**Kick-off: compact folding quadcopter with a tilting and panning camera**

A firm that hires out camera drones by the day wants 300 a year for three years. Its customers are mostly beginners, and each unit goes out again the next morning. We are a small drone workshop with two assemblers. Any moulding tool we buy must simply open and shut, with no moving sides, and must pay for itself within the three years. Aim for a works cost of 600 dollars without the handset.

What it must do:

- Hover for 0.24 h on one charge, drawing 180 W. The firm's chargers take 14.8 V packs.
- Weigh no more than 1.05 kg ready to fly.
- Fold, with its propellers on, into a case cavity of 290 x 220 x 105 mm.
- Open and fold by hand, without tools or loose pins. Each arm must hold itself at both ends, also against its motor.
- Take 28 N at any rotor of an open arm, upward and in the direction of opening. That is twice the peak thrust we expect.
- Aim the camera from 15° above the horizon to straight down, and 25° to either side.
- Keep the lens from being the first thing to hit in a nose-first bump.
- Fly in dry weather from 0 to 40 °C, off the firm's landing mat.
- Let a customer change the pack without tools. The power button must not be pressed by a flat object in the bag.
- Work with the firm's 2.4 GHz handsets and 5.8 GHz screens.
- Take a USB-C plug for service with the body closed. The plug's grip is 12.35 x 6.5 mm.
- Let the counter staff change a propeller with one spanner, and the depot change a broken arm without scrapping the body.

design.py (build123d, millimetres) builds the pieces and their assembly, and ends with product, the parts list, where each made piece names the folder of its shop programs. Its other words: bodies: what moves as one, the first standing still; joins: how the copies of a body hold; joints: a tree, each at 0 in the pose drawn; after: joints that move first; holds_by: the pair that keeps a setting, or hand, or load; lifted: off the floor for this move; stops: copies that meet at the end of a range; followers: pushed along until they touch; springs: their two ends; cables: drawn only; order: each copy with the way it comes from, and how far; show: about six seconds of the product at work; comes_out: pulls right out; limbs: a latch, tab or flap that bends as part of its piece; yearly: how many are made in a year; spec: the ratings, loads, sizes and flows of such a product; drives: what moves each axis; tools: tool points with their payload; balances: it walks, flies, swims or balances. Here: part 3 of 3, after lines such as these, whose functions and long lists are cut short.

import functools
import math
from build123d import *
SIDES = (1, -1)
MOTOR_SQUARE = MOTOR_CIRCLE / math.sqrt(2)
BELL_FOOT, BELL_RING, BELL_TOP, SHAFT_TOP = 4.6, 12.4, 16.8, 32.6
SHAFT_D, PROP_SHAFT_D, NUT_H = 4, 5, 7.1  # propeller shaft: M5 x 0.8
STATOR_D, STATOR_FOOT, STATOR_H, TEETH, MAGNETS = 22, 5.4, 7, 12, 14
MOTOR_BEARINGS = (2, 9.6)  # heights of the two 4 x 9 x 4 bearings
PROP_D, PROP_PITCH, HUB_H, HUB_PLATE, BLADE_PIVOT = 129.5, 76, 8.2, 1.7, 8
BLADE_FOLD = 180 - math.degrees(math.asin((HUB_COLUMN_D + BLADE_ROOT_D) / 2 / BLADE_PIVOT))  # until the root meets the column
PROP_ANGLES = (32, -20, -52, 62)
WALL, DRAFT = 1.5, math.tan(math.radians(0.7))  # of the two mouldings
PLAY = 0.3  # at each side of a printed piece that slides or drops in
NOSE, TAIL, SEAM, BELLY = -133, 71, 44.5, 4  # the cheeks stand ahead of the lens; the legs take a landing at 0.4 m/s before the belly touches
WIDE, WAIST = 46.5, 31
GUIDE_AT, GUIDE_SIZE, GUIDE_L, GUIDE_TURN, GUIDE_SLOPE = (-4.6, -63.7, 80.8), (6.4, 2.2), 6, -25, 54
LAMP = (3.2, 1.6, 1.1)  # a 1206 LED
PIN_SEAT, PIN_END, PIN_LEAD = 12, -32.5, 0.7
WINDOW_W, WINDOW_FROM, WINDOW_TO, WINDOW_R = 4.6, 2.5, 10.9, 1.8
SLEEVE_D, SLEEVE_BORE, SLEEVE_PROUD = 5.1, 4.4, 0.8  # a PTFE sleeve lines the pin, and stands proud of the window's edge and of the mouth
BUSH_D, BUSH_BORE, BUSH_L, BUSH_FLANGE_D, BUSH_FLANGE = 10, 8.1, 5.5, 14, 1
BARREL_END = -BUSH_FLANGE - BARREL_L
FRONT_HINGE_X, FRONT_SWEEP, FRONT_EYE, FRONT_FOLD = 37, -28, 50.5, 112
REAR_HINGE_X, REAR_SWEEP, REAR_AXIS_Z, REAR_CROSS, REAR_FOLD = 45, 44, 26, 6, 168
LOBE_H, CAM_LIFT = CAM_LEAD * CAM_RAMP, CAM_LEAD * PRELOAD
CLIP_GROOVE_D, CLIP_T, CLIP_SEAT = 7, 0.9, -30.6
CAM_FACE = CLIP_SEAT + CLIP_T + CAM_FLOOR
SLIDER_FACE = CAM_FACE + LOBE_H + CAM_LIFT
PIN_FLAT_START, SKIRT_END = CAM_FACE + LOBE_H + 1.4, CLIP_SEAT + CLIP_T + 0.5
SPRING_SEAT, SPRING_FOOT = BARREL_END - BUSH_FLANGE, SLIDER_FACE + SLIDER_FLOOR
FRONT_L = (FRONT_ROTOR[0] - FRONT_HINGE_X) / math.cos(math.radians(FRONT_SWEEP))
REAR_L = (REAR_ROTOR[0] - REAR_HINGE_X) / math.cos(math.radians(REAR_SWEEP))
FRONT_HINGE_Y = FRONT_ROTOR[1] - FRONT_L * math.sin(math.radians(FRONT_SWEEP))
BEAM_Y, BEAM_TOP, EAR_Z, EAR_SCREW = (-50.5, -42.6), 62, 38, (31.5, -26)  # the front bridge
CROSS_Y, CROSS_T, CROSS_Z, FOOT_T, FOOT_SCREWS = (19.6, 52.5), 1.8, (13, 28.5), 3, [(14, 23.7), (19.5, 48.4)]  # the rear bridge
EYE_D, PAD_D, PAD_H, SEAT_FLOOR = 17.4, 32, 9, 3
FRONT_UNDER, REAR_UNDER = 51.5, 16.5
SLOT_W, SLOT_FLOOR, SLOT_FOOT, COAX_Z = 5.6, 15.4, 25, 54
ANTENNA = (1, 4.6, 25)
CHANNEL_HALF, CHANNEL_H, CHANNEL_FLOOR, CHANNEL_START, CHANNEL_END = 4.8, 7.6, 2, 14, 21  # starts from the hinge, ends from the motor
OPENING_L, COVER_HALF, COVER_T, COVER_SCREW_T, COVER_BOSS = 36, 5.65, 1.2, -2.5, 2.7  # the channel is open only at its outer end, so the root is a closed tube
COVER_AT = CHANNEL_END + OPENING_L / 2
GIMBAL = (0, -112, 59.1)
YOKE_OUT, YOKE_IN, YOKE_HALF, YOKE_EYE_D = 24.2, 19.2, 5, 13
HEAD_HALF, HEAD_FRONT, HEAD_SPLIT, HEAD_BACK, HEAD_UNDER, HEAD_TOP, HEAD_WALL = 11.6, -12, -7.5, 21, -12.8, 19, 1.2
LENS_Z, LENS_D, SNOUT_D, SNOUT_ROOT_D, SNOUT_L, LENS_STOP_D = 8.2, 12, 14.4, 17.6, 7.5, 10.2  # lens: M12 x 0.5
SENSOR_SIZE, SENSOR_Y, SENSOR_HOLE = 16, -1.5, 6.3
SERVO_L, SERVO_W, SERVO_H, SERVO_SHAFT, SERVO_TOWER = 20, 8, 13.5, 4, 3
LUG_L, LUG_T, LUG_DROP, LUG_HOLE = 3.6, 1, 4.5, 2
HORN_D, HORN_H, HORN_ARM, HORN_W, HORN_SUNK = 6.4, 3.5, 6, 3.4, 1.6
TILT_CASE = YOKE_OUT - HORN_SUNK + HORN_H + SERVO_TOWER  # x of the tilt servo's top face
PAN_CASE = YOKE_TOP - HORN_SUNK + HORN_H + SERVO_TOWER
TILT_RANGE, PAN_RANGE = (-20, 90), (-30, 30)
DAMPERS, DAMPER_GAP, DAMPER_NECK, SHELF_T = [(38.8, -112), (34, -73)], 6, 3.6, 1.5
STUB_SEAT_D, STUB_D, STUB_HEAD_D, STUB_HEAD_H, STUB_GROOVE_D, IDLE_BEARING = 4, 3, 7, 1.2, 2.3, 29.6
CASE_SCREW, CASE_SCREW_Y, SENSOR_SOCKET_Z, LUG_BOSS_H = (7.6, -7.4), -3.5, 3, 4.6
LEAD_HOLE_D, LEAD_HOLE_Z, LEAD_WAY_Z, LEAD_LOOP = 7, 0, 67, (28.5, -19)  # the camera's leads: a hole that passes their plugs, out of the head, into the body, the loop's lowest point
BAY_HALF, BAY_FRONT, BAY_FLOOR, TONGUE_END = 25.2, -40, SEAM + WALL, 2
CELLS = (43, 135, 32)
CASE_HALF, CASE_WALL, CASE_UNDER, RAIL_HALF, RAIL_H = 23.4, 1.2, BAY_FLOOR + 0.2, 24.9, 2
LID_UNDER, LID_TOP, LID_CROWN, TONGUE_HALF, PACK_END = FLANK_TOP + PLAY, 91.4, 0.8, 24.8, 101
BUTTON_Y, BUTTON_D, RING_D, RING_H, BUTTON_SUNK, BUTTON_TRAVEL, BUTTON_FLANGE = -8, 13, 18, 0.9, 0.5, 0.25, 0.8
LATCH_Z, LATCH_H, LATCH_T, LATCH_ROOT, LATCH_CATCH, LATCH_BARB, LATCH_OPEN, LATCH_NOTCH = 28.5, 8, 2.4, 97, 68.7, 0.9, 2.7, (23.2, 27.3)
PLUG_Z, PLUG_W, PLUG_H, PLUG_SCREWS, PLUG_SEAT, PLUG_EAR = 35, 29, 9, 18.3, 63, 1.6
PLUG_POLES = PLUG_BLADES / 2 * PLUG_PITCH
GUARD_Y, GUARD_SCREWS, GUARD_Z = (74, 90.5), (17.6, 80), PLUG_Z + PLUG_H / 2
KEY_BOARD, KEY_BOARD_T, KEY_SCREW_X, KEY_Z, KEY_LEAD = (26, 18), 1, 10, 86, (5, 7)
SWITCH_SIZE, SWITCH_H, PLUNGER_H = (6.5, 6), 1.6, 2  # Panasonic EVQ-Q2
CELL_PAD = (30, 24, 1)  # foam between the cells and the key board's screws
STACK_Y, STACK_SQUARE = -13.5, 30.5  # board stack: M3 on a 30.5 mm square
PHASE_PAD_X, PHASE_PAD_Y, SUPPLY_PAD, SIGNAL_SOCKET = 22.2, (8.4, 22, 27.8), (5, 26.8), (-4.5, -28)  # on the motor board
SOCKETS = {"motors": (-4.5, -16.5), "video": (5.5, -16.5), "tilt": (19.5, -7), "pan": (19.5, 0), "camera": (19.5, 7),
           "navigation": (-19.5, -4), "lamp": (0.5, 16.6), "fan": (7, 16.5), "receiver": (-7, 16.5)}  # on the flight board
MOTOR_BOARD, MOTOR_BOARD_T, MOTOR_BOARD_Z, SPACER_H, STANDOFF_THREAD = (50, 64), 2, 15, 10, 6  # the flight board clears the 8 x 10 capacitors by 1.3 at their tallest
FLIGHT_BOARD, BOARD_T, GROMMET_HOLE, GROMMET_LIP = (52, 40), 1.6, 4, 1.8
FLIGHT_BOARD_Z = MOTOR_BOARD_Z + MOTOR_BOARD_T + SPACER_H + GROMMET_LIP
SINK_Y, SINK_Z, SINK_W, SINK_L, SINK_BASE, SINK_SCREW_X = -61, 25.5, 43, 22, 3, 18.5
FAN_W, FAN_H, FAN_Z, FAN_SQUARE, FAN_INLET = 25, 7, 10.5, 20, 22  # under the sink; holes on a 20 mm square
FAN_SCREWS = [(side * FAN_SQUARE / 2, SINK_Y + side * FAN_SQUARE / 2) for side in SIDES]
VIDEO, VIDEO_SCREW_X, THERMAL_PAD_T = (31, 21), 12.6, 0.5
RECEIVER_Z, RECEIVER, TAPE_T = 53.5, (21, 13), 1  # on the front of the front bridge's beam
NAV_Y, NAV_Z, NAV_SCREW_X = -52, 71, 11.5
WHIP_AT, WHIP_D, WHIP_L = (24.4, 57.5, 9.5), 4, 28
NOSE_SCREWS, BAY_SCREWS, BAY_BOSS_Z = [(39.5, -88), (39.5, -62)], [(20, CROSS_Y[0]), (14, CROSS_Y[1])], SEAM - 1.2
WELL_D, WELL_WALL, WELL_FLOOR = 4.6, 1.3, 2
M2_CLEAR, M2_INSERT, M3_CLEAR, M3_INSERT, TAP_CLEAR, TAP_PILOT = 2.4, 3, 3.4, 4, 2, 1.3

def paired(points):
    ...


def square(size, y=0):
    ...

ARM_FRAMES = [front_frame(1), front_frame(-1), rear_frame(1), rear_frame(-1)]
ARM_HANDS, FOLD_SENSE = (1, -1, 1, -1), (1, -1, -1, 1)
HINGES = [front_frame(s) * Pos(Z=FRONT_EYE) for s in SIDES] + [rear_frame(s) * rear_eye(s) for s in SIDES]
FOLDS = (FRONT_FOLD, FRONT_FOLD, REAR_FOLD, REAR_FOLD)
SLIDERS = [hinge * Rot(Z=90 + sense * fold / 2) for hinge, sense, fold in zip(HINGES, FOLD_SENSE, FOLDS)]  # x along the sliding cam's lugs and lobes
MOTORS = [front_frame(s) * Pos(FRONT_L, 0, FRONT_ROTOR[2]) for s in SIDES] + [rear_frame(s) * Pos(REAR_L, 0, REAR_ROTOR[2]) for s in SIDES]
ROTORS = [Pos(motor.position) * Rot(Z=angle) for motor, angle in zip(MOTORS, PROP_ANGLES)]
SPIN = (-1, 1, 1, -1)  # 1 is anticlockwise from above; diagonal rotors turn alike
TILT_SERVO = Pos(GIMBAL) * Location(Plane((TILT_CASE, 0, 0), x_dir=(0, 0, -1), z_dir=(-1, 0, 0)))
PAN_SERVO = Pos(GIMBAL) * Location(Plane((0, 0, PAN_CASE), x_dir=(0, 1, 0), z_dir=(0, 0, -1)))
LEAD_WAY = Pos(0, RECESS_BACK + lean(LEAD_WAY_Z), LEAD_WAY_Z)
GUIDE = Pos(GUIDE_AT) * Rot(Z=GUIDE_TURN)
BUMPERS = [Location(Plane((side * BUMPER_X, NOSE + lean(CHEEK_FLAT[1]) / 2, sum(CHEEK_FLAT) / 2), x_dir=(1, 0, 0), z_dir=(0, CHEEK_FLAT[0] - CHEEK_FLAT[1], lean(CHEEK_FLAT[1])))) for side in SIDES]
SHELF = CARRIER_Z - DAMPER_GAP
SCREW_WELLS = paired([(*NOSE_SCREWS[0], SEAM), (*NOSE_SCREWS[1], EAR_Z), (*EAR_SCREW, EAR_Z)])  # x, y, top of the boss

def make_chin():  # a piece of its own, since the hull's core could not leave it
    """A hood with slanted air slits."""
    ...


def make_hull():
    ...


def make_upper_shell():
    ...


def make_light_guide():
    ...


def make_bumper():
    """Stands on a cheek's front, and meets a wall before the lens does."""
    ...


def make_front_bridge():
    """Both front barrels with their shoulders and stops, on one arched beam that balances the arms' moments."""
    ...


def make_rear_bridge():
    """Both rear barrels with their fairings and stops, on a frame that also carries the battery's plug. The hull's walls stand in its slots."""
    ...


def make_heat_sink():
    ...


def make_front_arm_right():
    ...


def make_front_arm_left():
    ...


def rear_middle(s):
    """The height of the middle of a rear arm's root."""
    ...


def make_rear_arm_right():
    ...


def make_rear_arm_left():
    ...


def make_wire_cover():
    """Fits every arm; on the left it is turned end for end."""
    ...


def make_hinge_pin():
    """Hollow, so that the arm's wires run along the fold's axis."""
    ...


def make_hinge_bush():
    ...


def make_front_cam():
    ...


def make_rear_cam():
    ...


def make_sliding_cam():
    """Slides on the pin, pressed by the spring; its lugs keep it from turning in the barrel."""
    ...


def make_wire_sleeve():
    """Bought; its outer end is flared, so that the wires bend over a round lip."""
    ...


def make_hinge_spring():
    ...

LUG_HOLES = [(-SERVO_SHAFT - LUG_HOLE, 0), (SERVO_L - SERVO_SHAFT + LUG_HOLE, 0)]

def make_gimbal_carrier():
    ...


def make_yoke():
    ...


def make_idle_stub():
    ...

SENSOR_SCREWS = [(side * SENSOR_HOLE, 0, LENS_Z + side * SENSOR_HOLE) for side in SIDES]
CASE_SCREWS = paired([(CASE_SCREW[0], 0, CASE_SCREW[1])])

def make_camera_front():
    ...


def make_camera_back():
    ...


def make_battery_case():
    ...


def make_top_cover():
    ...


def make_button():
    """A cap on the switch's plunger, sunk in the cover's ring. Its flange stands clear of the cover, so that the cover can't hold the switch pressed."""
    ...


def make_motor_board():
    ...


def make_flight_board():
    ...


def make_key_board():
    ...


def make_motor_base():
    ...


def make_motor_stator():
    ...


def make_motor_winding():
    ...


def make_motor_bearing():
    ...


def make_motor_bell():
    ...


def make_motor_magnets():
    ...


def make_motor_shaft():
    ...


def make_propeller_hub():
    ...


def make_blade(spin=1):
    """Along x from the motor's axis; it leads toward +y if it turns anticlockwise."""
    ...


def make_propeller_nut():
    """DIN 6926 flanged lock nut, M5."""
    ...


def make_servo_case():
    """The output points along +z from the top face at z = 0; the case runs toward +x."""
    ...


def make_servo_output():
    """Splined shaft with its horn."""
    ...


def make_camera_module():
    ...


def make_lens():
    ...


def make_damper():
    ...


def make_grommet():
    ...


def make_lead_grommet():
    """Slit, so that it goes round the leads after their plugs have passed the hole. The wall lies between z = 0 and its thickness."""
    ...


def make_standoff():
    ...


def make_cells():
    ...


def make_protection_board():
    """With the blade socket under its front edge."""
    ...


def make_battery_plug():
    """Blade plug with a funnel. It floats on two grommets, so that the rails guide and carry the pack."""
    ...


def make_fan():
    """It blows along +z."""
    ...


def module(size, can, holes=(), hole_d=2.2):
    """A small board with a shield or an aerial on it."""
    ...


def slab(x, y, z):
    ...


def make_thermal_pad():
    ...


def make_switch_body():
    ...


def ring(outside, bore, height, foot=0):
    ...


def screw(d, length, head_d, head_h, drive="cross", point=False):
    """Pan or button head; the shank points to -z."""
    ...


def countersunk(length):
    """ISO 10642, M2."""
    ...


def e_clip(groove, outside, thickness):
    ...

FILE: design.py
# ---------------------------------------------------------------- Places
FLIP, TO_TAIL = Rot(X=180), Rot(X=-90)  # turn a piece's +z to -z and to +y
STACK = [Pos(x, y) for x, y in square(STACK_SQUARE, STACK_Y)]
UNDERS = (FRONT_UNDER, FRONT_UNDER, REAR_UNDER, REAR_UNDER)
LENGTHS = (FRONT_L, FRONT_L, REAR_L, REAR_L)
COVERS = [at * Pos(length - COVER_AT, 0, z) * Rot(Z=90 - 90 * hand) for at, hand, z, length in zip(ARM_FRAMES, ARM_HANDS, UNDERS, LENGTHS)]
HUBS = [rotor * Pos(Z=BELL_TOP) for rotor in ROTORS]
BLADES = [hub * Rot(Z=turn) for hub in HUBS for turn in (0, 180)]
IDLE_SIDE = Pos(GIMBAL) * Rot(Y=-90)
VIDEO_Z = SINK_Z + SINK_BASE + THERMAL_PAD_T
CELLS_AT = (0, BAY_FRONT + PLAY + CASE_WALL + 0.6 + CELLS[1] / 2, CASE_UNDER + CASE_WALL)
SWITCH_AT = Pos(0, BUTTON_Y, KEY_Z + KEY_BOARD_T)
RECEIVER_AT = Pos(0, BEAM_Y[0], RECEIVER_Z) * Rot(X=90)
PLUG_EARS = [Pos(side * PLUG_SCREWS, PLUG_SEAT, PLUG_Z) * TO_TAIL for side in SIDES]

if __name__ == "__main__":
    hull, upper_shell, light_guide, heat_sink = make_hull(), make_upper_shell(), make_light_guide(), make_heat_sink()
    pin, bush, sliding_cam, spring, front_cam, rear_cam = make_hinge_pin(), make_hinge_bush(), make_sliding_cam(), make_hinge_spring(), make_front_cam(), make_rear_cam()
    sleeve, pin_clip, wire_cover, bumper = make_wire_sleeve(), e_clip(CLIP_GROOVE_D, 14, CLIP_T), make_wire_cover(), make_bumper()
    base, stator, winding, bearing = make_motor_base(), make_motor_stator(), make_motor_winding(), make_motor_bearing()
    bell, magnets, shaft = make_motor_bell(), make_motor_magnets(), make_motor_shaft()
    hub, blade_ccw, blade_cw, nut = make_propeller_hub(), make_blade(1), make_blade(-1), make_propeller_nut()
    servo_case, servo_output, damper, grommet, antenna = make_servo_case(), make_servo_output(), make_damper(), make_grommet(), slab(*ANTENNA)
    motor_screw, stack_screw, standoff, lead_grommet = screw(3, 6, 5.7, 1.65, "hex"), screw(3, 10, 5.7, 1.65, "hex"), make_standoff(), make_lead_grommet()
    m2x5, m2x8, flush_screw, tapping = screw(2, 5, 4, 1.6), screw(2, 8, 4, 1.6), countersunk(6), screw(1.7, 5, 3.2, 1.4, point=True)
    m2x6, m2x10, m2x12, m3x8 = screw(2, 6, 4, 1.6), screw(2, 10, 4, 1.6), screw(2, 12, 4, 1.6), screw(3, 8, 5.7, 1.65, "hex")
    short_tapping, plug_screw = screw(1.7, 4, 3.2, 1.4, point=True), screw(2.9, 13, 5.6, 2.2, point=True)
    small_insert, large_insert = ring(M2_INSERT, 2, 4, -4), ring(M3_INSERT, 3, 4, -4)
    assembly = Compound(children=[
        Location() * hull,  # Hull-1
        Location() * make_chin(),  # Chin-1
        Location() * upper_shell,  # Upper shell-1
        GUIDE * light_guide,  # Light guide-1
        GUIDE * Pos(Z=-GUIDE_L - LAMP[2]) * slab(*LAMP),  # Status lamp-1
        *[at * bumper for at in BUMPERS],  # Bumper
        Location() * make_front_bridge(),  # Front bridge-1
        Location() * make_rear_bridge(),  # Rear bridge-1
        *[Pos(x, y, SEAM) * FLIP * small_insert for x, y in paired(NOSE_SCREWS)],  # Shell insert
        *[Pos(x, y, top - WELL_FLOOR) * FLIP * m2x6 for x, y, top in SCREW_WELLS[:2]],  # Nose screw
        *[Pos(x, y, top - WELL_FLOOR) * FLIP * m2x12 for x, y, top in SCREW_WELLS[2:4]],  # Shoulder screw
        *[Pos(x, y, top) * FLIP * small_insert for x, y, top in SCREW_WELLS[4:]],  # Ear insert
        *[Pos(x, y, top - WELL_FLOOR) * FLIP * m2x6 for x, y, top in SCREW_WELLS[4:]],  # Ear screw
        *[Pos(x, y, CROSS_Z[0]) * large_insert for x, y in paired(FOOT_SCREWS)],  # Foot insert
        *[Pos(x, y, CROSS_Z[0] + FOOT_T) * m3x8 for x, y in paired(FOOT_SCREWS)],  # Foot screw
        *[Pos(x, y, BAY_BOSS_Z) * small_insert for x, y in paired(BAY_SCREWS)],  # Bay insert
        *[Pos(x, y, BAY_FLOOR - 0.1) * flush_screw for x, y in paired(BAY_SCREWS)],  # Bay screw
        # Electronics
        *[at * Pos(Z=MOTOR_BOARD_Z) * large_insert for at in STACK],  # Stack insert
        Pos(0, STACK_Y, MOTOR_BOARD_Z) * make_motor_board(),  # Motor board-1
        *[at * Pos(Z=MOTOR_BOARD_Z + MOTOR_BOARD_T) * standoff for at in STACK],  # Standoff
        Pos(0, STACK_Y, FLIGHT_BOARD_Z) * make_flight_board(),  # Flight board-1
        *[at * Pos(Z=FLIGHT_BOARD_Z) * grommet for at in STACK],  # Grommet
        *[at * Pos(Z=FLIGHT_BOARD_Z + BOARD_T + GROMMET_LIP) * stack_screw for at in STACK],  # Stack screw
        *[Pos(x, y, FAN_Z) * small_insert for x, y in FAN_SCREWS],  # Fan insert
        Pos(0, SINK_Y, FAN_Z) * make_fan(),  # Fan-1
        *[Pos(x, y, FAN_Z + FAN_H) * m2x10 for x, y in FAN_SCREWS],  # Fan screw
        *[Pos(side * SINK_SCREW_X, SINK_Y, SINK_Z) * small_insert for side in SIDES],  # Sink insert
        Pos(0, SINK_Y, SINK_Z) * heat_sink,  # Heat sink-1
        *[Pos(side * SINK_SCREW_X, SINK_Y, SINK_Z + SINK_BASE) * m2x8 for side in SIDES],  # Sink screw
        Pos(0, SINK_Y, SINK_Z + SINK_BASE) * make_thermal_pad(),  # Thermal pad-1
        Pos(0, SINK_Y, VIDEO_Z) * module(VIDEO, (19, 17, 3), paired([(VIDEO_SCREW_X, 0)])),  # Video transmitter-1
        *[Pos(side * VIDEO_SCREW_X, SINK_Y, VIDEO_Z + 1.2) * m2x5 for side in SIDES],  # Video screw
        Pos(WHIP_AT) * ring(WHIP_D, 0, WHIP_L),  # Video antenna-1
        RECEIVER_AT * slab(*RECEIVER, TAPE_T),  # Foam tape-1
        RECEIVER_AT * Pos(Z=TAPE_T) * module(RECEIVER, (12, 9, 1.6)),  # Receiver-1
        Pos(0, NAV_Y, NAV_Z) * module((28, 18), (15, 15, 4), paired([(NAV_SCREW_X, 0)]), TAP_CLEAR),  # Navigation module-1
        *[Pos(side * NAV_SCREW_X, NAV_Y, NAV_Z) * FLIP * tapping for side in SIDES],  # Navigation screw
        Pos(Z=PLUG_Z) * make_battery_plug(),  # Battery plug-1
        *[at * grommet for at in PLUG_EARS],  # Plug grommet
        *[at * Pos(Z=PLUG_EAR + GROMMET_LIP) * plug_screw for at in PLUG_EARS],  # Plug screw
        # Arms: front right, front left, rear right, rear left
        ARM_FRAMES[0] * make_front_arm_right(),  # Front arm right-1
        ARM_FRAMES[1] * make_front_arm_left(),  # Front arm left-1
        ARM_FRAMES[2] * make_rear_arm_right(),  # Rear arm right-1
        ARM_FRAMES[3] * make_rear_arm_left(),  # Rear arm left-1
        *[at * wire_cover for at in COVERS],  # Wire cover
        *[at * Pos(0, COVER_SCREW_T, 1.5) * FLIP * tapping for at in COVERS],  # Cover screw
        *[at * Pos(FRONT_L + SLOT_FLOOR + ANTENNA[0] / 2, 0, SLOT_FOOT) * antenna for at in ARM_FRAMES[:2]],  # Control antenna
        *[at * pin for at in HINGES],  # Hinge pin
        *[at * Pos(Z=-BUSH_FLANGE) * bush for at in HINGES],  # Hinge bush
        *[at * Pos(Z=BARREL_END) * FLIP * bush for at in HINGES],  # Inner bush
        *[at * Pos(Z=SPRING_FOOT) * spring for at in HINGES],  # Hinge spring
        *[at * Pos(Z=SLIDER_FACE) * FLIP * sliding_cam for at in SLIDERS],  # Sliding cam
        *[at * Pos(Z=CAM_FACE) * front_cam for at in HINGES[:2]],  # Front cam
        *[at * Pos(Z=CAM_FACE) * rear_cam for at in HINGES[2:]],  # Rear cam
        *[at * sleeve for at in HINGES],  # Wire sleeve
        *[at * Pos(Z=CLIP_SEAT) * Rot(Z=90 * sense) * pin_clip for at, sense in zip(HINGES, FOLD_SENSE)],  # Pin clip
        # Motors and propellers
        *[at * base for at in MOTORS],  # Motor base
        *[at * stator for at in MOTORS],  # Motor stator
        *[at * winding for at in MOTORS],  # Motor winding
        *[at * Pos(Z=z) * bearing for at in MOTORS for z in MOTOR_BEARINGS],  # Motor bearing
        *[at * bell for at in ROTORS],  # Motor bell
        *[at * magnets for at in ROTORS],  # Motor magnets
        *[at * shaft for at in ROTORS],  # Motor shaft
        *[at * Pos(x, y, -SEAT_FLOOR) * FLIP * motor_screw for at in MOTORS for x, y in square(MOTOR_SQUARE)],  # Motor screw
        *[at * hub for at in HUBS],  # Propeller hub
        *[at * blade_cw for at in BLADES[:2] + BLADES[6:]],  # Blade clockwise
        *[at * blade_ccw for at in BLADES[2:6]],  # Blade anticlockwise
        *[at * Pos(Z=HUB_H) * nut for at in HUBS],  # Propeller nut
        # Gimbal
        *[Pos(x, y, SHELF) * damper for x, y in paired(DAMPERS)],  # Damper
        Location() * make_gimbal_carrier(),  # Gimbal carrier-1
        *[at * servo_case for at in (TILT_SERVO, PAN_SERVO)],  # Servo case
        *[at * servo_output for at in (TILT_SERVO, PAN_SERVO)],  # Servo output
        *[TILT_SERVO * Pos(x, y, -LUG_DROP - LUG_T) * FLIP * tapping for x, y in LUG_HOLES],  # Servo screw
        *[PAN_SERVO * Pos(x, y, -LUG_DROP) * tapping for x, y in LUG_HOLES],  # Pan screw
        Pos(GIMBAL) * make_yoke(),  # Yoke-1
        *[at * Pos(Z=SERVO_TOWER + HORN_H + 4) * m2x8 for at in (TILT_SERVO, PAN_SERVO)],  # Horn screw
        TILT_SERVO * Pos(Z=TILT_CASE - YOKE_IN) * ring(STUB_HEAD_D, 2.2, 0.6),  # Horn washer-1
        IDLE_SIDE * Pos(Z=YOKE_IN) * make_idle_stub(),  # Idle stub-1
        IDLE_SIDE * Pos(Z=IDLE_BEARING) * ring(7, 4.4, 3),  # Idle bearing outer-1
        IDLE_SIDE * Pos(Z=IDLE_BEARING) * ring(4.3, STUB_D, 3),  # Idle bearing inner-1

        IDLE_SIDE * Pos(Z=IDLE_BEARING + 3.03) * Rot(Z=180) * e_clip(STUB_GROOVE_D, 6, 0.6),  # Stub clip-1
        Pos(GIMBAL) * make_camera_front(),  # Camera front-1
        Pos(GIMBAL) * make_camera_back(),  # Camera back-1
        Pos(GIMBAL) * make_camera_module(),  # Camera module-1
        Pos(GIMBAL) * Pos(0, SENSOR_Y - 2, LENS_Z) * Rot(X=90) * make_lens(),  # Lens-1
        *[Pos(GIMBAL) * Pos(x, SENSOR_Y + 1.2, z) * TO_TAIL * tapping for x, _, z in SENSOR_SCREWS],  # Sensor screw
        *[Pos(GIMBAL) * Pos(x, CASE_SCREW_Y, z) * TO_TAIL * tapping for x, _, z in CASE_SCREWS],  # Camera screw
        *[at * TO_TAIL * lead_grommet for at in (Pos(GIMBAL) * Pos(0, HEAD_BACK - WALL, LEAD_HOLE_Z), LEAD_WAY)],  # Lead grommet
        # Battery
        Location() * make_battery_case(),  # Battery case-1
        Location() * make_top_cover(),  # Top cover-1
        Pos(CELLS_AT) * make_cells(),  # Cells-1
        Pos(0, BUTTON_Y, CELLS_AT[2] + CELLS[2]) * slab(*CELL_PAD),  # Cell pad-1
        Location() * make_protection_board(),  # Protection board-1
        *[Pos(x, y, GUARD_Z + 1.6) * tapping for x, y in paired([GUARD_SCREWS])],  # Protection screw
        Pos(0, BUTTON_Y, KEY_Z) * make_key_board(),  # Key board-1
        *[Pos(side * KEY_SCREW_X, BUTTON_Y, KEY_Z) * FLIP * short_tapping for side in SIDES],  # Key screw
        SWITCH_AT * make_switch_body(),  # Switch body-1
        SWITCH_AT * ring(3.5, 0, PLUNGER_H - SWITCH_H + 1, SWITCH_H - 1),  # Switch plunger-1
        Pos(0, BUTTON_Y) * make_button(),  # Button-1
    ])


# ---------------------------------------------------------------- Product
def spot(place, *point):
    """A point of a frame, in the product."""
    return [round(v, 4) for v in (place * Pos(*point)).position]


def way(place, *vector):
    return [round(v, 5) for v in (place * Pos(*vector)).position - place.position]


def copies(name, count, first=1):
    return [f"{name}-{k}" for k in range(first, first + count)]


def made(name, material="PA12", finish="#76767a plastic", **more):
    return {name: {"folder": name.lower().replace(" ", "_"), "material": material, "finish": finish, **more}}


def bought(names, what, **more):
    return {name: {"bought": what, **more} for name in names.split(", ")}


def put(names, start, travel):
    return {"put": names.split(", ") if isinstance(names, str) else names, "from": list(start), "travel": travel}


def thread(d, pitch, start, end, male=False):
    return {"male": male, "d": d, "pitch": pitch, "from": list(start), "to": list(end)}


UP, DOWN, AHEAD, BEHIND, RIGHT, LEFT = (0, 0, 1), (0, 0, -1), (0, -1, 0), (0, 1, 0), (1, 0, 0), (-1, 0, 0)
CORNERS = ("front right", "front left", "rear right", "rear left")
ARMS = ("Front arm right-1", "Front arm left-1", "Rear arm right-1", "Rear arm left-1")
BLADE_COPIES = copies("Blade clockwise", 2) + copies("Blade anticlockwise", 4) + copies("Blade clockwise", 2, 3)
CAMS = copies("Front cam", 2) + copies("Rear cam", 2)
PARKED = [spin * (hand * sweep - angle) % 180 for spin, hand, sweep, angle in zip(SPIN, ARM_HANDS, (FRONT_SWEEP, FRONT_SWEEP, REAR_SWEEP, REAR_SWEEP), PROP_ANGLES)]  # blades along the arms
MOTOR = "brushless outrunner motor 2207, 2600 rpm/V, 4S, 40 A, with 18 AWG FEP leads"
PROPELLER = "folding propeller 5.1 x 3 inch, two blades"
SERVO = "micro servo 6 g, 5 V, 0.15 N m, metal gears 250:1, potentiometer"
CAMERA = "board camera 16 mm with M12 lens, 5 V 0.6 W"
SWITCH = "tactile switch EVQ-Q2, 6.5 x 6 x 2, 3.5 N, 15 V 20 mA"


def stator_parts(k):
    return [f"Motor base-{k + 1}", f"Motor stator-{k + 1}", f"Motor winding-{k + 1}", *copies("Motor bearing", 2, 2 * k + 1)]


def rotor_parts(k):
    return [f"Motor bell-{k + 1}", f"Motor magnets-{k + 1}", f"Motor shaft-{k + 1}"]


def arm_steps(k):
    """Builds one arm aside and sets it in its barrel. With the spring free, both cams already sit on the pin and the lugs in their keyways;
    a fork then presses the turning cam home by 4.2 mm while the clip goes in. Cams, keyways and journals are packed with PTFE grease."""
    n, hinge = k + 1, HINGES[k]
    out, inward = way(hinge, 0, 0, 1), way(hinge, 0, 0, -1)

    def inside(name, depth):
        return put(name, DOWN, 40) if k < 2 else {"put": [name], "path": [way(hinge, 0, 0, -depth), way(hinge, 0, 40 * ARM_HANDS[k], 0)]}

    # The wires are drawn through the pin on a cord before the cover goes on; the coax goes first, while the sleeve has room for its plug
    steps = [{"put": [ARMS[k]]}, put(f"Hinge pin-{n}", out, 50), put(f"Wire sleeve-{n}", inward, 40), put(stator_parts(k) + rotor_parts(k), UP, 15), put(copies("Motor screw", 4, 4 * k + 1), DOWN, 62),
             *([put(f"Control antenna-{n}", way(ARM_FRAMES[k], 1, 0, 0), 10)] if k < 2 else []), put(f"Wire cover-{n}", DOWN, 10), put(f"Cover screw-{n}", DOWN, 10)]
    return [put(f"Hinge bush-{n}", out, 20), inside(f"Inner bush-{n}", BARREL_END + BUSH_L - SKIRT_END + 0.5), inside(f"Hinge spring-{n}", SPRING_SEAT - SKIRT_END + 0.5),
            inside(f"Sliding cam-{n}", SPRING_FOOT - SKIRT_END + 0.5), {"group": f"{CORNERS[k]} arm", "steps": steps}, put(f"@{CORNERS[k]} arm", out, 45),
            inside(CAMS[k], CAM_FACE + LOBE_H - PIN_END + SLEEVE_PROUD + 0.5), put(f"Pin clip-{n}", way(hinge, 0, -FOLD_SENSE[k], 0), 35)]


PHASE_D, COAX_D, BUNDLE = 1.7, 1.1, 0.85  # 18 AWG FEP wire; coax
CORE_D, CORE_PITCH = 0.8, 0.9  # 28 AWG cores of the signal leads


def through_arm(k, across, up):
    """One of the four places in an arm's bundle: along the channel, round into the pin and down its bore."""
    at, hinge, hand, body, length = ARM_FRAMES[k], HINGES[k], ARM_HANDS[k], f"{CORNERS[k]} arm", LENGTHS[k]
    t, inward = across * BUNDLE, way(at, -1, 0, 0)
    bore = (-up * BUNDLE, hand * t) if k < 2 else (t, hand * up * BUNDLE)
    points = [(length - COVER_AT + 4, 2.4 + t), (CHANNEL_START + 9, 2.4 + t), (9, t), (5.8 if k < 2 else 4, t)]
    return [*([body, spot(at, s, hand * y, (FRONT_EYE + 6.6 if k < 2 else rear_middle(s)) + up * BUNDLE), inward] for s, y in points),
            *([body, spot(hinge, *bore, z), way(hinge, 0, 0, -1)] for z in (WINDOW_FROM + 0.3, -10)), ["frame", spot(hinge, *bore, PIN_END - SLEEVE_PROUD), way(hinge, 0, 0, -1)]]


def in_hull(side, *route):
    """Points and headings of the right side, on either side."""
    return [["frame", [side * x, y, z], [side * u, v, w]] for (x, y, z), (u, v, w) in route]


def phase_wire(k, phase):
    """It ends in a slack loop, and is soldered into the motor board from above."""
    at, hand, body, shift = ARM_FRAMES[k], ARM_HANDS[k], f"{CORNERS[k]} arm", 1.8 * (phase - 1)
    start = [[body, spot(MOTORS[k], s, hand * shift, 1.1), way(at, -1, 0, 0)] for s in (-13, -17)]
    pad, top = STACK_Y + PHASE_PAD_Y[phase] * (-1 if k < 2 else 1), MOTOR_BOARD_Z + MOTOR_BOARD_T
    if k < 2:
        loop = [((32, FRONT_HINGE_Y - 2.5 - shift, 11), LEFT), ((26.4, FRONT_HINGE_Y - 3.5 - shift, 17), UP), ((24.2, min(pad - 3, -38), top + 8 - shift), (-0.5, 1, 0))]
    else:
        loop = [((2.6, 36 + shift, 21), (0, -0.5, 1)), ((7.5 - shift, 27, 29), (0.5, -1, 0.4)), ((11.5 - shift, CROSS_Y[0], 30.6), (0.7, -1, 0)),
                ((PHASE_PAD_X - 3 if pad > 10 else PHASE_PAD_X - 0.5, pad + (1.5 if pad > 10 else 4.5), top + 7.5), (1, -0.5, -0.6) if pad > 10 else (0.3, -1, -0.3))]
    return {"d": PHASE_D, "finish": "black rubber", "through": [*start, *through_arm(k, *((-1, -1), (1, 1), (1, -1))[phase]), *in_hull(hand, *loop, ((PHASE_PAD_X, pad, top), DOWN))]}


def antenna_lead(k):
    """Plugged into the receiver on the bench, before the front bridge goes into the hull."""
    at, body = ARM_FRAMES[k], f"{CORNERS[k]} arm"
    return {"d": COAX_D, "finish": "grey rubber", "through": [
        [body, spot(at, FRONT_L + SLOT_FLOOR + 0.5, 0, SLOT_FOOT + ANTENNA[2]), list(UP)], [body, spot(at, FRONT_L + 11.5, 0, COAX_Z), way(at, -1, 0, 0)],
        [body, spot(at, FRONT_L - CHANNEL_END, 0, COAX_Z), way(at, -1, 0, 0)], *through_arm(k, -1, 1),
        *in_hull(ARM_HANDS[k], ((32, -49, 12), (-1, -0.8, 0)), ((24.5, -53.5, 21), UP), ((22, -53.5, 41), (-0.4, 0, 1)), ((RECEIVER[0] / 2, BEAM_Y[0] - TAPE_T - 0.6, RECEIVER_Z), LEFT))]}


def cores(colours, *route):
    """A flat lead: its cores run side by side."""
    return [{"d": CORE_D, "finish": f"{colour} rubber", "through": [[body, [x + (k - (len(colours) - 1) / 2) * CORE_PITCH, y, z], list(heading)] for body, (x, y, z), heading in route]}
            for k, colour in enumerate(colours)]


def lead(socket, signals, *route):
    """Supply, return and signals, ending in their socket on the flight board."""
    x, y = SOCKETS[socket]
    return cores(("red", "black", *signals), *route, ("frame", (x, STACK_Y + y, FLIGHT_BOARD_Z + BOARD_T + 4.3), DOWN))


def head_lead(socket, signals, row, start, heading):
    """From the camera head, through a hanging loop that pays out for the whole tilt and pan, and through the recess's wall."""
    (_, y, z), shift = GIMBAL, row * CORE_PITCH / 2
    head = [(start, heading), ((HEAD_BACK - 2 * WALL, LEAD_HOLE_Z + shift), BEHIND), ((HEAD_BACK + WALL, LEAD_HOLE_Z + shift), BEHIND),
            ((LEAD_LOOP[0] - 3.5 + shift, LEAD_LOOP[1] / 2), DOWN), ((LEAD_LOOP[0], LEAD_LOOP[1] + shift), BEHIND)]
    return lead(socket, signals, *(("head", (0, y + back, z + up), way_on) for (back, up), way_on in head),
                *(("frame", spot(LEAD_WAY, 0, depth, shift), BEHIND) for depth in (-WALL, 2 * WALL)), ("frame", (3, -65 + shift, 55), DOWN), ("frame", (9, -52, 41.5 + shift), (0.2, 1, 0)),
                ("frame", (SOCKETS[socket][0] - 1, STACK_Y + SOCKETS[socket][1] - 7, 41.5 + shift), BEHIND))


product = {
    "name": "Compact folding quadcopter with gimbal camera",
    "yearly": 300,
    "pieces": {
        **made("Hull", "PC-ABS"), **made("Upper shell", "PC-ABS"), **made("Chin"), **made("Bumper"), **made("Light guide", "resin", "#c4c2c8 plastic"), **made("Front bridge"), **made("Rear bridge"),
        **made("Front arm right"), **made("Front arm left"), **made("Rear arm right"), **made("Rear arm left"), **made("Wire cover"),
        **made("Hinge pin", "aluminium 7075-T6", "aluminium"), **made("Hinge bush", "acetal (POM)", "black plastic"), **made("Inner bush", "acetal (POM)", "black plastic", folder="hinge_bush"),
        **made("Sliding cam", "acetal (POM)", "black plastic"), **made("Front cam", "aluminium 6061-T6", "aluminium"), **made("Rear cam", "aluminium 6061-T6", "aluminium"),
        **made("Hinge spring", "stainless steel 304", "stainless steel"),
        **made("Gimbal carrier"), **made("Yoke"), **made("Camera front"), **made("Camera back"), **made("Idle stub", "stainless steel 303", "stainless steel"),
        **made("Battery case"), **made("Top cover"), **made("Button"),
        **made("Heat sink", "aluminium 6063-T6", "aluminium", threads=[thread(2, 0.4, (side * VIDEO_SCREW_X, 0, SINK_BASE), (side * VIDEO_SCREW_X, 0, 0)) for side in SIDES]),
        **made("Motor board", "FR4", "green plastic"), **made("Flight board", "FR4", "green plastic"), **made("Key board", "FR4", "green plastic"),
        **bought("Motor base", MOTOR, material="aluminium", finish="#c22a3a paint", grams=4.6, threads=[thread(3, 0.5, (x, y, 0), (x, y, 3.2)) for x, y in square(MOTOR_SQUARE)]),
        **bought("Motor stator", MOTOR, material="steel", finish="steel", grams=7), **bought("Motor winding", MOTOR, material="copper", finish="copper", grams=5),
        **bought("Motor bearing", MOTOR, material="steel", finish="steel", grams=1), **bought("Motor bell", MOTOR, material="aluminium", finish="#2a282c paint", grams=5.4),
        **bought("Motor magnets", MOTOR, material="steel", finish="nickel", grams=5.4),
        **bought("Motor shaft", MOTOR, material="steel", finish="steel", grams=2.6, threads=[thread(PROP_SHAFT_D, 0.8, (0, 0, SHAFT_TOP), (0, 0, BELL_TOP + 6), True)]),
        **bought("Propeller hub", PROPELLER, material="PC", finish="#403e44 plastic", grams=1.9),
        **bought("Blade clockwise, Blade anticlockwise", PROPELLER, material="PC", finish="#7c7c82 plastic", grams=1.1),
        **bought("Propeller nut", "flanged lock nut DIN 6926 M5", material="aluminium", finish="#38363c paint", grams=0.9, threads=[thread(PROP_SHAFT_D, 0.8, (0, 0, 0), (0, 0, NUT_H))]),
        **bought("Servo case", SERVO, material="PA6", finish="black plastic", grams=5.4),
        **bought("Servo output", SERVO, material="steel", finish="black plastic", grams=0.6, threads=[thread(2, 0.4, (0, 0, SERVO_TOWER + HORN_H), (0, 0, SERVO_TOWER + HORN_H - 5.5))]),
        **bought("Camera module", CAMERA, material="FR4", finish="black plastic", grams=2), **bought("Lens", CAMERA, material="glass", finish="#17121f plastic", grams=3.5),
        **bought("Video transmitter", "video transmitter module 5.8 GHz, 5 V 3 W", material="FR4", finish="black plastic", grams=5),
        **bought("Receiver", "radio receiver 2.4 GHz, two aerials, 5 V 0.5 W", material="FR4", finish="black plastic", grams=2),
        **bought("Navigation module", "satellite navigation module with compass, 5 V 0.3 W", material="FR4", finish="#c9ab8c plastic", grams=8),
        **bought("Control antenna", "printed meander antenna 2.4 GHz with coax lead", material="FR4", finish="black plastic", grams=1.2),
        **bought("Video antenna", "sleeve dipole antenna 5.8 GHz with coax lead", material="PC", finish="black plastic", grams=1.5),
        **bought("Status lamp", "pre-wired LED 1206, 2 V 10 mA", material="PC", finish="clear", grams=0.02),
        **bought("Cells", "lithium-polymer pack, 4 cells, 14.8 V 3700 mAh 60C, 135 x 43 x 32, with thermistor", material="aluminium", finish="#3a5fa8 plastic", grams=365),
        **bought("Protection board", "4S protection and balancing board 160 A peak with short-circuit cut-out, soft switch and 10-blade socket", material="FR4", finish="green plastic", grams=12),
        **bought("Battery plug", "keyed blade battery plug, 10 blades at 2.5 pitch, 15 A a blade: 75 A a pole, 150 A for 10 s", material="PA6", finish="black plastic", grams=6),
        **bought("Fan", "fan 25 x 25 x 7, 5 V 0.4 W, 1 litre a second", material="PA6", finish="black plastic", grams=5),
        **bought("Switch body", SWITCH, material="PA6", finish="black plastic", grams=0.2), **bought("Switch plunger", SWITCH, material="PA6", finish="black plastic", grams=0.05),
        **bought("Damper", "gimbal damper ball 7 x 6", material="silicone", finish="blue rubber", grams=0.3),
        **bought("Grommet, Plug grommet", "flight controller grommet M3", material="silicone", finish="red rubber", grams=0.1),
        **bought("Thermal pad", "thermal pad 31 x 21 x 0.5", material="silicone", finish="#5aa8e0 rubber", grams=0.8),
        **bought("Foam tape", "double-sided foam tape 21 x 13 x 1", material="foam", finish="grey rubber", grams=0.1),
        **bought("Lead grommet", "slit cable grommet, bore 3, hole 7, wall 1.5", material="rubber", finish="black rubber", grams=0.25),
        **bought("Cell pad", "self-adhesive foam pad 30 x 24 x 1", material="foam", finish="grey rubber", grams=0.1),
        **bought("Standoff", "hexagon standoff M3 x 10, male and female", material="aluminium", finish="aluminium", grams=0.7,
                 threads=[thread(3, 0.5, (0, 0, -STANDOFF_THREAD), (0, 0, 0), True), thread(3, 0.5, (0, 0, SPACER_H), (0, 0, SPACER_H - STANDOFF_THREAD))]),
        **bought("Wire sleeve", "PTFE sleeve 5.1 x 4.4, flared at one end", material="PTFE", finish="white plastic", grams=0.35),
        **bought("Horn washer", "washer 2.2 x 7 x 0.6", material="stainless steel", finish="stainless steel", grams=0.15),
        **bought("Pin clip", "DIN6799 7"), **bought("Stub clip", "DIN6799 2.3"), **bought("Idle bearing outer, Idle bearing inner", "BEARING 683"),
        **bought("Shell insert, Bay insert, Fan insert, Sink insert, Ear insert", "INSERT M2x4"), **bought("Stack insert, Foot insert", "INSERT M3x4"),
        # Every metric screw and standoff is set with a threadlocker that is safe on plastics
        **bought("Nose screw, Ear screw", "ISO7045 M2x6"), **bought("Shoulder screw", "ISO7045 M2x12"), **bought("Foot screw", "ISO7380 M3x8"),
        **bought("Sink screw, Horn screw", "ISO7045 M2x8"), **bought("Video screw", "ISO7045 M2x5"), **bought("Fan screw", "ISO7045 M2x10"), **bought("Bay screw", "ISO10642 M2x6"),
        **bought("Motor screw", "ISO7380 M3x6"), **bought("Stack screw", "ISO7380 M3x10"), **bought("Plug screw", "TAPPING 2.9x13"), **bought("Key screw", "TAPPING 1.7x4"),
        **bought("Cover screw, Navigation screw, Servo screw, Pan screw, Sensor screw, Camera screw, Protection screw", "TAPPING 1.7x5"),
    },
    "bodies": {
        "frame": ["Hull-1"],
        **{f"{corner} arm": [ARMS[k], CAMS[k], *stator_parts(k), *copies("Motor screw", 4, 4 * k + 1),
                             *(f"{name}-{k + 1}" for name in ("Wire cover", "Cover screw", "Hinge pin", "Wire sleeve", "Pin clip", *["Control antenna"] * (k < 2)))] for k, corner in enumerate(CORNERS)},
        **{f"{corner} cam": [f"Sliding cam-{k + 1}"] for k, corner in enumerate(CORNERS)},
        **{f"{corner} rotor": [*rotor_parts(k), f"Propeller hub-{k + 1}", f"Propeller nut-{k + 1}"] for k, corner in enumerate(CORNERS)},
        **{f"blade {k + 1}": [name] for k, name in enumerate(BLADE_COPIES)},
        "yoke": ["Yoke-1", *copies("Servo output", 2), *copies("Horn screw", 2), "Horn washer-1", "Idle stub-1", "Idle bearing inner-1", "Stub clip-1"],
        "head": ["Camera front-1", "Camera back-1", "Camera module-1", "Lens-1", "Servo case-2", *copies("Sensor screw", 2), *copies("Camera screw", 2), *copies("Pan screw", 2), "Lead grommet-1"],
        "battery": ["Battery case-1", "Top cover-1", "Cells-1", "Cell pad-1", "Protection board-1", *copies("Protection screw", 2), "Key board-1", *copies("Key screw", 2), "Switch body-1"],
        "button": ["Button-1", "Switch plunger-1"],
    },
    "joins": [
        *([name, "Hull-1", "press"] for name in copies("Foot insert", 4) + copies("Fan insert", 2) + copies("Sink insert", 2) + copies("Stack insert", 4)),
        *([name, "Front bridge-1", "press"] for name in copies("Ear insert", 2) + copies("Hinge bush", 2) + copies("Inner bush", 2)),
        *([name, "Rear bridge-1", "press"] for name in copies("Bay insert", 4) + copies("Hinge bush", 2, 3) + copies("Inner bush", 2, 3)),
        *([name, "Upper shell-1", "press"] for name in copies("Shell insert", 4)),
        *([f"Hinge pin-{k + 1}", arm, "press"] for k, arm in enumerate(ARMS)),
        *([f"Wire sleeve-{k}", f"Hinge pin-{k}", "press"] for k in range(1, 5)),
        *([f"Pin clip-{k}", f"Hinge pin-{k}", "snap"] for k in range(1, 5)),
        *([f"Control antenna-{k + 1}", arm, "glue"] for k, arm in enumerate(ARMS[:2])),
        *([name, part, "snap"] for name in copies("Damper", 4) for part in ("Hull-1", "Gimbal carrier-1")),
        ["Lead grommet-1", "Camera back-1", "snap"], ["Lead grommet-2", "Upper shell-1", "snap"],
        ["Light guide-1", "Upper shell-1", "glue"], ["Status lamp-1", "Light guide-1", "glue"], ["Video antenna-1", "Hull-1", "glue"], ["Chin-1", "Hull-1", "glue"],
        *([name, "Upper shell-1", "glue"] for name in copies("Bumper", 2)),
        ["Foam tape-1", "Front bridge-1", "glue"], ["Receiver-1", "Foam tape-1", "glue"], ["Cells-1", "Battery case-1", "glue"], ["Cell pad-1", "Cells-1", "glue"],  # self-adhesive tape
        ["Idle bearing outer-1", "Gimbal carrier-1", "press"], ["Idle stub-1", "Yoke-1", "press"], ["Stub clip-1", "Idle stub-1", "snap"],
        ["Top cover-1", "Battery case-1", "glue"], ["Button-1", "Switch plunger-1", "glue"], ["Switch body-1", "Key board-1", "solder"],
    ],
    "joints": [
        *({"name": f"{corner} fold", "type": "hinge", "on": "frame", "moves": f"{corner} arm", "at": spot(HINGES[k], 0, 0, 0), "axis": way(HINGES[k], 0, 0, FOLD_SENSE[k]), "range": [0, FOLDS[k]],
           "holds_by": [f"Sliding cam-{k + 1}", CAMS[k]], "lifted": True,
           "after": {f"{corner} rotor": PARKED[k], **({f"{CORNERS[k + 2]} rotor": PARKED[k + 2], f"{CORNERS[k + 2]} fold": REAR_FOLD} if k < 2 else {})}} for k, corner in enumerate(CORNERS)),
        *({"name": f"{corner} detent", "type": "slide", "on": "frame", "moves": f"{corner} cam", "at": spot(HINGES[k], 0, 0, SLIDER_FACE), "axis": way(HINGES[k], 0, 0, 1),
           "range": [-CAM_LIFT, LOBE_H - CAM_LIFT + 0.1]} for k, corner in enumerate(CORNERS)),
        *({"name": f"{corner} rotor", "type": "hinge", "on": f"{corner} arm", "moves": f"{corner} rotor", "at": spot(MOTORS[k], 0, 0, STATOR_FOOT), "axis": [0, 0, SPIN[k]]} for k, corner in enumerate(CORNERS)),
        *({"name": f"blade {k + 1} fold", "type": "hinge", "on": f"{CORNERS[k // 2]} rotor", "moves": f"blade {k + 1}", "at": spot(at, BLADE_PIVOT, 0, HUB_H / 2), "axis": list(UP),
           "range": [-BLADE_FOLD, BLADE_FOLD], "holds_by": "load"} for k, at in enumerate(BLADES)),
        {"name": "tilt", "type": "hinge", "on": "frame", "moves": "yoke", "at": list(GIMBAL), "axis": list(RIGHT), "range": list(TILT_RANGE)},
        {"name": "pan", "type": "hinge", "on": "yoke", "moves": "head", "at": spot(PAN_SERVO, 0, 0, 0), "axis": list(UP), "range": list(PAN_RANGE)},
        {"name": "battery", "type": "slide", "on": "frame", "moves": "battery", "at": [0, TAIL, CASE_UNDER], "axis": list(BEHIND), "range": [0, TAIL - BAY_FRONT + 5], "comes_out": True,
         "after": {"right latch": LATCH_OPEN, "left latch": LATCH_OPEN}},
        {"name": "button", "type": "slide", "on": "battery", "moves": "button", "at": [0, BUTTON_Y, LID_TOP], "axis": list(DOWN), "range": [0, BUTTON_TRAVEL], "holds_by": "hand"},  # the switch's own dome returns it
    ],
    "limbs": [{"name": f"{name} latch", "of": "Battery case-1", "box": [[min(side * 24, side * 34), LATCH_CATCH - 5, LATCH_Z - 0.4], [max(side * 24, side * 34), LATCH_ROOT - 0.5, LATCH_Z + LATCH_H + 0.4]],
               "at": [side * (WAIST - 1.1), LATCH_ROOT, LATCH_Z], "axis": [0, 0, -side], "range": [0, LATCH_OPEN]} for name, side in (("right", 1), ("left", -1))],
    "stops": [*({"joint": f"{corner} fold", "at": end, "between": [ARMS[k], "Front bridge-1" if k < 2 else "Rear bridge-1"]} for k, corner in enumerate(CORNERS) for end in (0, FOLDS[k])),
              {"joint": "battery", "at": 0, "between": ["Battery case-1", "Upper shell-1"]},
              {"joint": "button", "at": BUTTON_TRAVEL, "between": ["Switch plunger-1", "Switch body-1"]}],
    "followers": [{"joint": f"{corner} detent", "between": [f"Sliding cam-{k + 1}", CAMS[k]], "toward": -1} for k, corner in enumerate(CORNERS)],
    "springs": [{"copy": f"Hinge spring-{k + 1}", "from": ["frame", spot(HINGES[k], 0, 0, SPRING_SEAT)], "to": [f"{corner} cam", spot(HINGES[k], 0, 0, SPRING_FOOT)]}
                for k, corner in enumerate(CORNERS)],
    "drives": [*({"joint": f"{corner} rotor", "by": [f"Motor base-{k + 1}", f"Motor bell-{k + 1}"], "rated": 0.06, "peak": 0.09, "speed": 27000 * 6} for k, corner in enumerate(CORNERS)),
               *({"joint": name, "by": [f"Servo case-{k}", f"Servo output-{k}"], "rated": 0.05, "peak": 0.15, "speed": 300} for k, name in ((1, "tilt"), (2, "pan")))],
    "tools": [{"on": "Lens-1", "at": [0, GIMBAL[1] + HEAD_FRONT - SNOUT_L, GIMBAL[2] + LENS_Z], "payload_kg": 0}],
    "balances": True,
    # Rails:  14.8 V: cells > protection board (160 A peak) > blade connector (75 A, 150 A for 10 s) > two 12 AWG leads > motor board.
    #         The motors take 12 A from the pack in a hover, 65 A at the drives' rating and 98 A at their peak. The flight board reads the motor board's shunts,
    #         and holds the pack to 100 A for 10 s and to 65 A after that.
    #         It also counts the charge, from what the pack's resting voltage shows at switch-on: at the last fifth it flies back to the mat, and lands if the customer doesn't.
    #         5 V, 3 A: step-down converter on the flight board, fed by the "motors" lead through a 2 A fuse on the motor board.
    #         3.3 V: a linear regulator on the motor board and one on the flight board, which the USB socket feeds too; the key board has its own from the protection board.
    # Loads:  four rotors, 16 A rated and 25 A peak: one 40 A six-transistor bridge each on the motor board, three 18 AWG FEP wires through the arm and its sleeved pin.
    #         Tilt and pan servos, 5 V 0.6 A each, with their own potentiometers: "tilt" and "pan" leads.  Camera, 0.12 A: "camera" lead.
    # Video transmitter, 0.6 A: "video" lead, coax to the tail.
    #         Fan, 0.08 A, on with the supply: "fan" lead. It draws air through the belly, and blows it through the sink's fins and over the motor board to the slits and gills.
    #         Receiver, 0.1 A: "receiver" lead, a coax to each front leg.
    #         Satellite module and compass: "navigation" lead.  Status lamp: "lamp" lead.  Inertial sensor and barometer: on the flight board.
    # Stop:   the bridges shut off on the disarm command or on loss of signal; the button held for 2 s, or pulling the battery, cuts the supply.
    # The signal leads end in keyed JST SH plugs, the lamp's in a JST GH plug that fits no other socket, and the coaxes in U.FL plugs, which aren't drawn
    "cables": [
        *(phase_wire(k, phase) for k in range(4) for phase in range(3)), antenna_lead(0), antenna_lead(1),
        *({"d": 4, "finish": finish, "through": [["frame", [side * PLUG_POLES / 2, TAIL - 15, PLUG_Z], list(AHEAD)], ["frame", [side * 4.5, 27, PLUG_Z], list(AHEAD)],
                                                 ["frame", [side * SUPPLY_PAD[0], STACK_Y + SUPPLY_PAD[1], MOTOR_BOARD_Z + MOTOR_BOARD_T], list(DOWN)]]} for side, finish in zip(SIDES, ("red rubber", "black rubber"))),
        *lead("motors", ["red", "yellow", *["white"] * 4], ("frame", (SIGNAL_SOCKET[0], STACK_Y + SIGNAL_SOCKET[1], MOTOR_BOARD_Z + MOTOR_BOARD_T + 4.3), UP), ("frame", (-4.5, -41.5, 34.5), UP), ("frame", (-4.5, -35.8, 40.2), BEHIND)),
        *lead("video", ["yellow", "white"], ("frame", (5.5, SINK_Y + 6, VIDEO_Z + 4.2), UP), ("frame", (5.5, -46, 39.5), BEHIND), ("frame", (5.5, -35, 40), BEHIND)),
        *lead("fan", [], ("frame", (0, SINK_Y + FAN_W / 2, FAN_Z + FAN_H - 0.5), (0, 1, 1)), ("frame", (1, -43, 27), UP), ("frame", (1, -34, 41), BEHIND), ("frame", (6, -3, 40.5), BEHIND)),
        *lead("tilt", ["orange"], ("frame", (38, GIMBAL[1] + SERVO_W / 2, 48), BEHIND), ("frame", (32.5, -92, 47), BEHIND), ("frame", (19, -62, 44), (-0.4, 1, -0.3)), ("frame", (15, -47, 40), BEHIND),
             ("frame", (19, -27, 40), BEHIND)),
        *head_lead("pan", ["grey"], -1, (9, PAN_CASE + SERVO_H), (0, 1, 0.6)), *head_lead("camera", ["grey"], 1, (SENSOR_Y + 4, SENSOR_SOCKET_Z), BEHIND),
        *lead("navigation", ["white", "green", "blue", "yellow"], ("frame", (-5, NAV_Y - 5, NAV_Z), DOWN), ("frame", (-10, NAV_Y - 6, 48), DOWN), ("frame", (-14, -47, 40), BEHIND), ("frame", (-19.5, -25, 40.5), BEHIND)),
        *lead("lamp", [], ("frame", spot(GUIDE, 0, 0, -GUIDE_L - LAMP[2]), DOWN), ("frame", (-5, -63, 54), DOWN), ("frame", (-3, -52, 42.5), BEHIND), ("frame", (-1.5, -4, 42), BEHIND)),
        *lead("receiver", ["white", "green"], ("frame", (-7, BEAM_Y[0] - TAPE_T - 0.6, RECEIVER_Z - RECEIVER[1] / 2), DOWN), ("frame", (-7, -46, 41.5), BEHIND), ("frame", (-7, -4, 41.5), BEHIND)),
        {"d": COAX_D, "finish": "grey rubber", "through": in_hull(1, ((8, SINK_Y - 2, VIDEO_Z + 4.2), UP), ((12.5, -50, 42.8), BEHIND), ((13, 12, 42), BEHIND), ((14, 26, 41.5), BEHIND),
                                                                  ((WHIP_AT[0] - 1, 50, 42), BEHIND), ((*WHIP_AT[:2], WHIP_AT[2] + WHIP_L), DOWN))},
        *({"d": 4, "finish": finish, "through": [["battery", [side * 12, 87, CELLS_AT[2]], list(DOWN)], ["battery", [side * 12, 87, GUARD_Z + 1.6], list(DOWN)]]}
          for side, finish in zip(SIDES, ("red rubber", "black rubber"))),
        *cores(["white"] * 5, ("battery", (0, 87, CELLS_AT[2]), DOWN), ("battery", (0, 87, GUARD_Z + 1.6), DOWN)),  # balancing taps and thermistor
        *cores(("red", "white", "black"), ("battery", (KEY_LEAD[0], BUTTON_Y + KEY_LEAD[1], KEY_Z), DOWN), ("battery", (6, BUTTON_Y + 10, KEY_Z - 1.2), BEHIND), ("battery", (8, 14, 88.6), BEHIND), ("battery", (14, 66, 84.6), (0.3, 1, 0)),
               ("battery", (21, 75, 83.6), (0.7, 1, 0)), ("battery", (25.5, 80, 78.5), DOWN), ("battery", (25, 84, 50), DOWN), ("battery", (17, 87, GUARD_Z + 1.6), DOWN)),
    ],
    "order": [
        {"put": ["Hull-1"]},
        put(copies("Stack insert", 4) + copies("Sink insert", 2) + copies("Foot insert", 4) + copies("Fan insert", 2), UP, 50),
        put("Chin-1", AHEAD, 65), put("Fan-1", UP, 50), put(copies("Fan screw", 2), UP, 50), put("Video antenna-1", UP, 55),
        {"group": "video unit", "steps": [{"put": ["Heat sink-1"]}, put("Thermal pad-1", UP, 10), put("Video transmitter-1", UP, 10), put(copies("Video screw", 2), UP, 10)]},
        put("@video unit", UP, 50), put(copies("Sink screw", 2), UP, 50),
        # The motor board comes with the two battery leads soldered in
        put("Motor board-1", UP, 45), put(copies("Standoff", 4), UP, 40),
        {"group": "rear arms", "steps": [{"put": ["Rear bridge-1"]}, put(copies("Bay insert", 4), UP, 10), *arm_steps(2), *arm_steps(3),
                                         {"group": "plug", "steps": [{"put": ["Battery plug-1"]}, put(copies("Plug grommet", 2), BEHIND, 10)]},
                                         put("@plug", BEHIND, 25), put(copies("Plug screw", 2), BEHIND, 20)]},
        put("@rear arms", UP, 60), put(copies("Foot screw", 4), UP, 50),
        {"group": "front arms", "steps": [{"put": ["Front bridge-1"]}, put(copies("Ear insert", 2), DOWN, 10), *arm_steps(0), *arm_steps(1),
                                          put("Foam tape-1", AHEAD, 15), put("Receiver-1", AHEAD, 15)]},
        put("@front arms", UP, 60), put(copies("Ear screw", 2), DOWN, 50),
        # The phase wires and the plug's cups are soldered now, from above, before the flight board covers the pads
        {"group": "flight unit", "steps": [{"put": ["Flight board-1"]}, put(copies("Grommet", 4), UP, 10)]}, put("@flight unit", UP, 45), put(copies("Stack screw", 4), UP, 45),
        put(copies("Damper", 4), UP, 30),
        {"group": "camera", "steps": [{"put": ["Camera front-1"]}, put("Camera module-1, Lens-1", BEHIND, 25), put(copies("Sensor screw", 2), BEHIND, 12),
                                      put("Servo case-2, Servo output-2", DOWN, 15), put("Pan screw-1", DOWN, 15), put("Camera back-1", BEHIND, 35), put(copies("Camera screw", 2), BEHIND, 35),
                                      put("Pan screw-2", DOWN, 15), put("Lead grommet-1", BEHIND, 8)]},
        {"group": "gimbal", "steps": [{"put": ["Gimbal carrier-1"]}, put("Idle bearing outer-1, Idle bearing inner-1", LEFT, 10), put("Servo case-1, Servo output-1", RIGHT, 25),
                                      put(copies("Servo screw", 2), RIGHT, 15), {"put": ["Yoke-1"], "path": [[-2, 0, 0], [0, -20, 0]]}, put("Horn washer-1", LEFT, 6), put("Horn screw-1", LEFT, 12),
                                      {"put": ["Idle stub-1"], "path": [[18, 0, 0], [0, -20, 0]]}, put("Stub clip-1", UP, 12),
                                      put("@camera", UP, 30), put("Horn screw-2", DOWN, 15)]},
        put("@gimbal", UP, 50),
        {"group": "canopy", "steps": [{"put": ["Upper shell-1"]}, put(copies("Shell insert", 4), DOWN, 10), put(copies("Bumper", 2), AHEAD, 15), put("Light guide-1", DOWN, 45),
                                      put("Status lamp-1", DOWN, 45), put("Navigation module-1", DOWN, 40), put(copies("Navigation screw", 2), DOWN, 40)]},
        put("@canopy", UP, 50), put(copies("Bay screw", 4), UP, 50), put(copies("Nose screw", 2) + copies("Shoulder screw", 2), DOWN, 55),
        {"put": ["Lead grommet-2"], "path": [[0, -5, 0], [0, 0, 25]]},  # round the camera's leads, which were passed through the wall as the canopy came down
        {"group": "key", "steps": [{"put": ["Key board-1"]}, put("Switch body-1, Switch plunger-1", UP, 10)]},
        {"group": "cover", "steps": [{"put": ["Top cover-1"]}, put("Button-1", DOWN, 26), put("@key", DOWN, 26), put(copies("Key screw", 2), DOWN, 26)]},
        {"group": "pack", "steps": [{"put": ["Battery case-1"]}, {"put": ["Protection board-1"], "path": [[0, 8.8, 0], [0, 0, 50]]}, put(copies("Protection screw", 2), UP, 45),
                                    put("Cells-1", UP, 35), put("Cell pad-1", UP, 10), put("@cover", UP, 15)]},
        put("@pack", BEHIND, 125),
        *(step for k in range(4) for step in (put([f"Propeller hub-{k + 1}", *BLADE_COPIES[2 * k:2 * k + 2]], UP, 20), put(f"Propeller nut-{k + 1}", UP, 12))),
    ],
    "show": [
        {"move": {"button": BUTTON_TRAVEL}, "seconds": 0.3},
        {"move": {"button": 0, "pan": 25, **{f"{corner} rotor": 360 for corner in CORNERS}}, "seconds": 1},
        {"move": {"pan": -25, "tilt": -15, **{f"{corner} rotor": 1440 for corner in CORNERS}}, "seconds": 1.4, "steady": True},
        {"move": {"pan": 0, "tilt": 90, **{f"{corner} rotor": 2880 for corner in CORNERS}}, "seconds": 1.6, "steady": True},
        {"move": {"tilt": 0, **{f"{corner} rotor": 3600 + PARKED[k] for k, corner in enumerate(CORNERS)}}, "seconds": 1.2},
        {"move": {f"{corner} fold": REAR_FOLD for corner in CORNERS[2:]}, "seconds": 1},
        {"move": {f"{corner} fold": FRONT_FOLD for corner in CORNERS[:2]}, "seconds": 1},
    ],
    "spec": {
        "grams": 1015,
        "volts": 14.8, "watts": 180, "run_hours": 0.24,  # hovering
        "loads": [*({"on": ARMS[k], "newtons": 28, "way": list(UP), "at": spot(MOTORS[k], 0, 0, 0)} for k in (2, 0, 3, 1)),  # twice the peak thrust
                  *({"on": ARMS[k], "newtons": 28, "way": way(ARM_FRAMES[k], 0, -ARM_HANDS[k], 0), "at": spot(MOTORS[k], 0, 0, 0)} for k in range(2))],  # a hand that opens an arm hard
    },
}
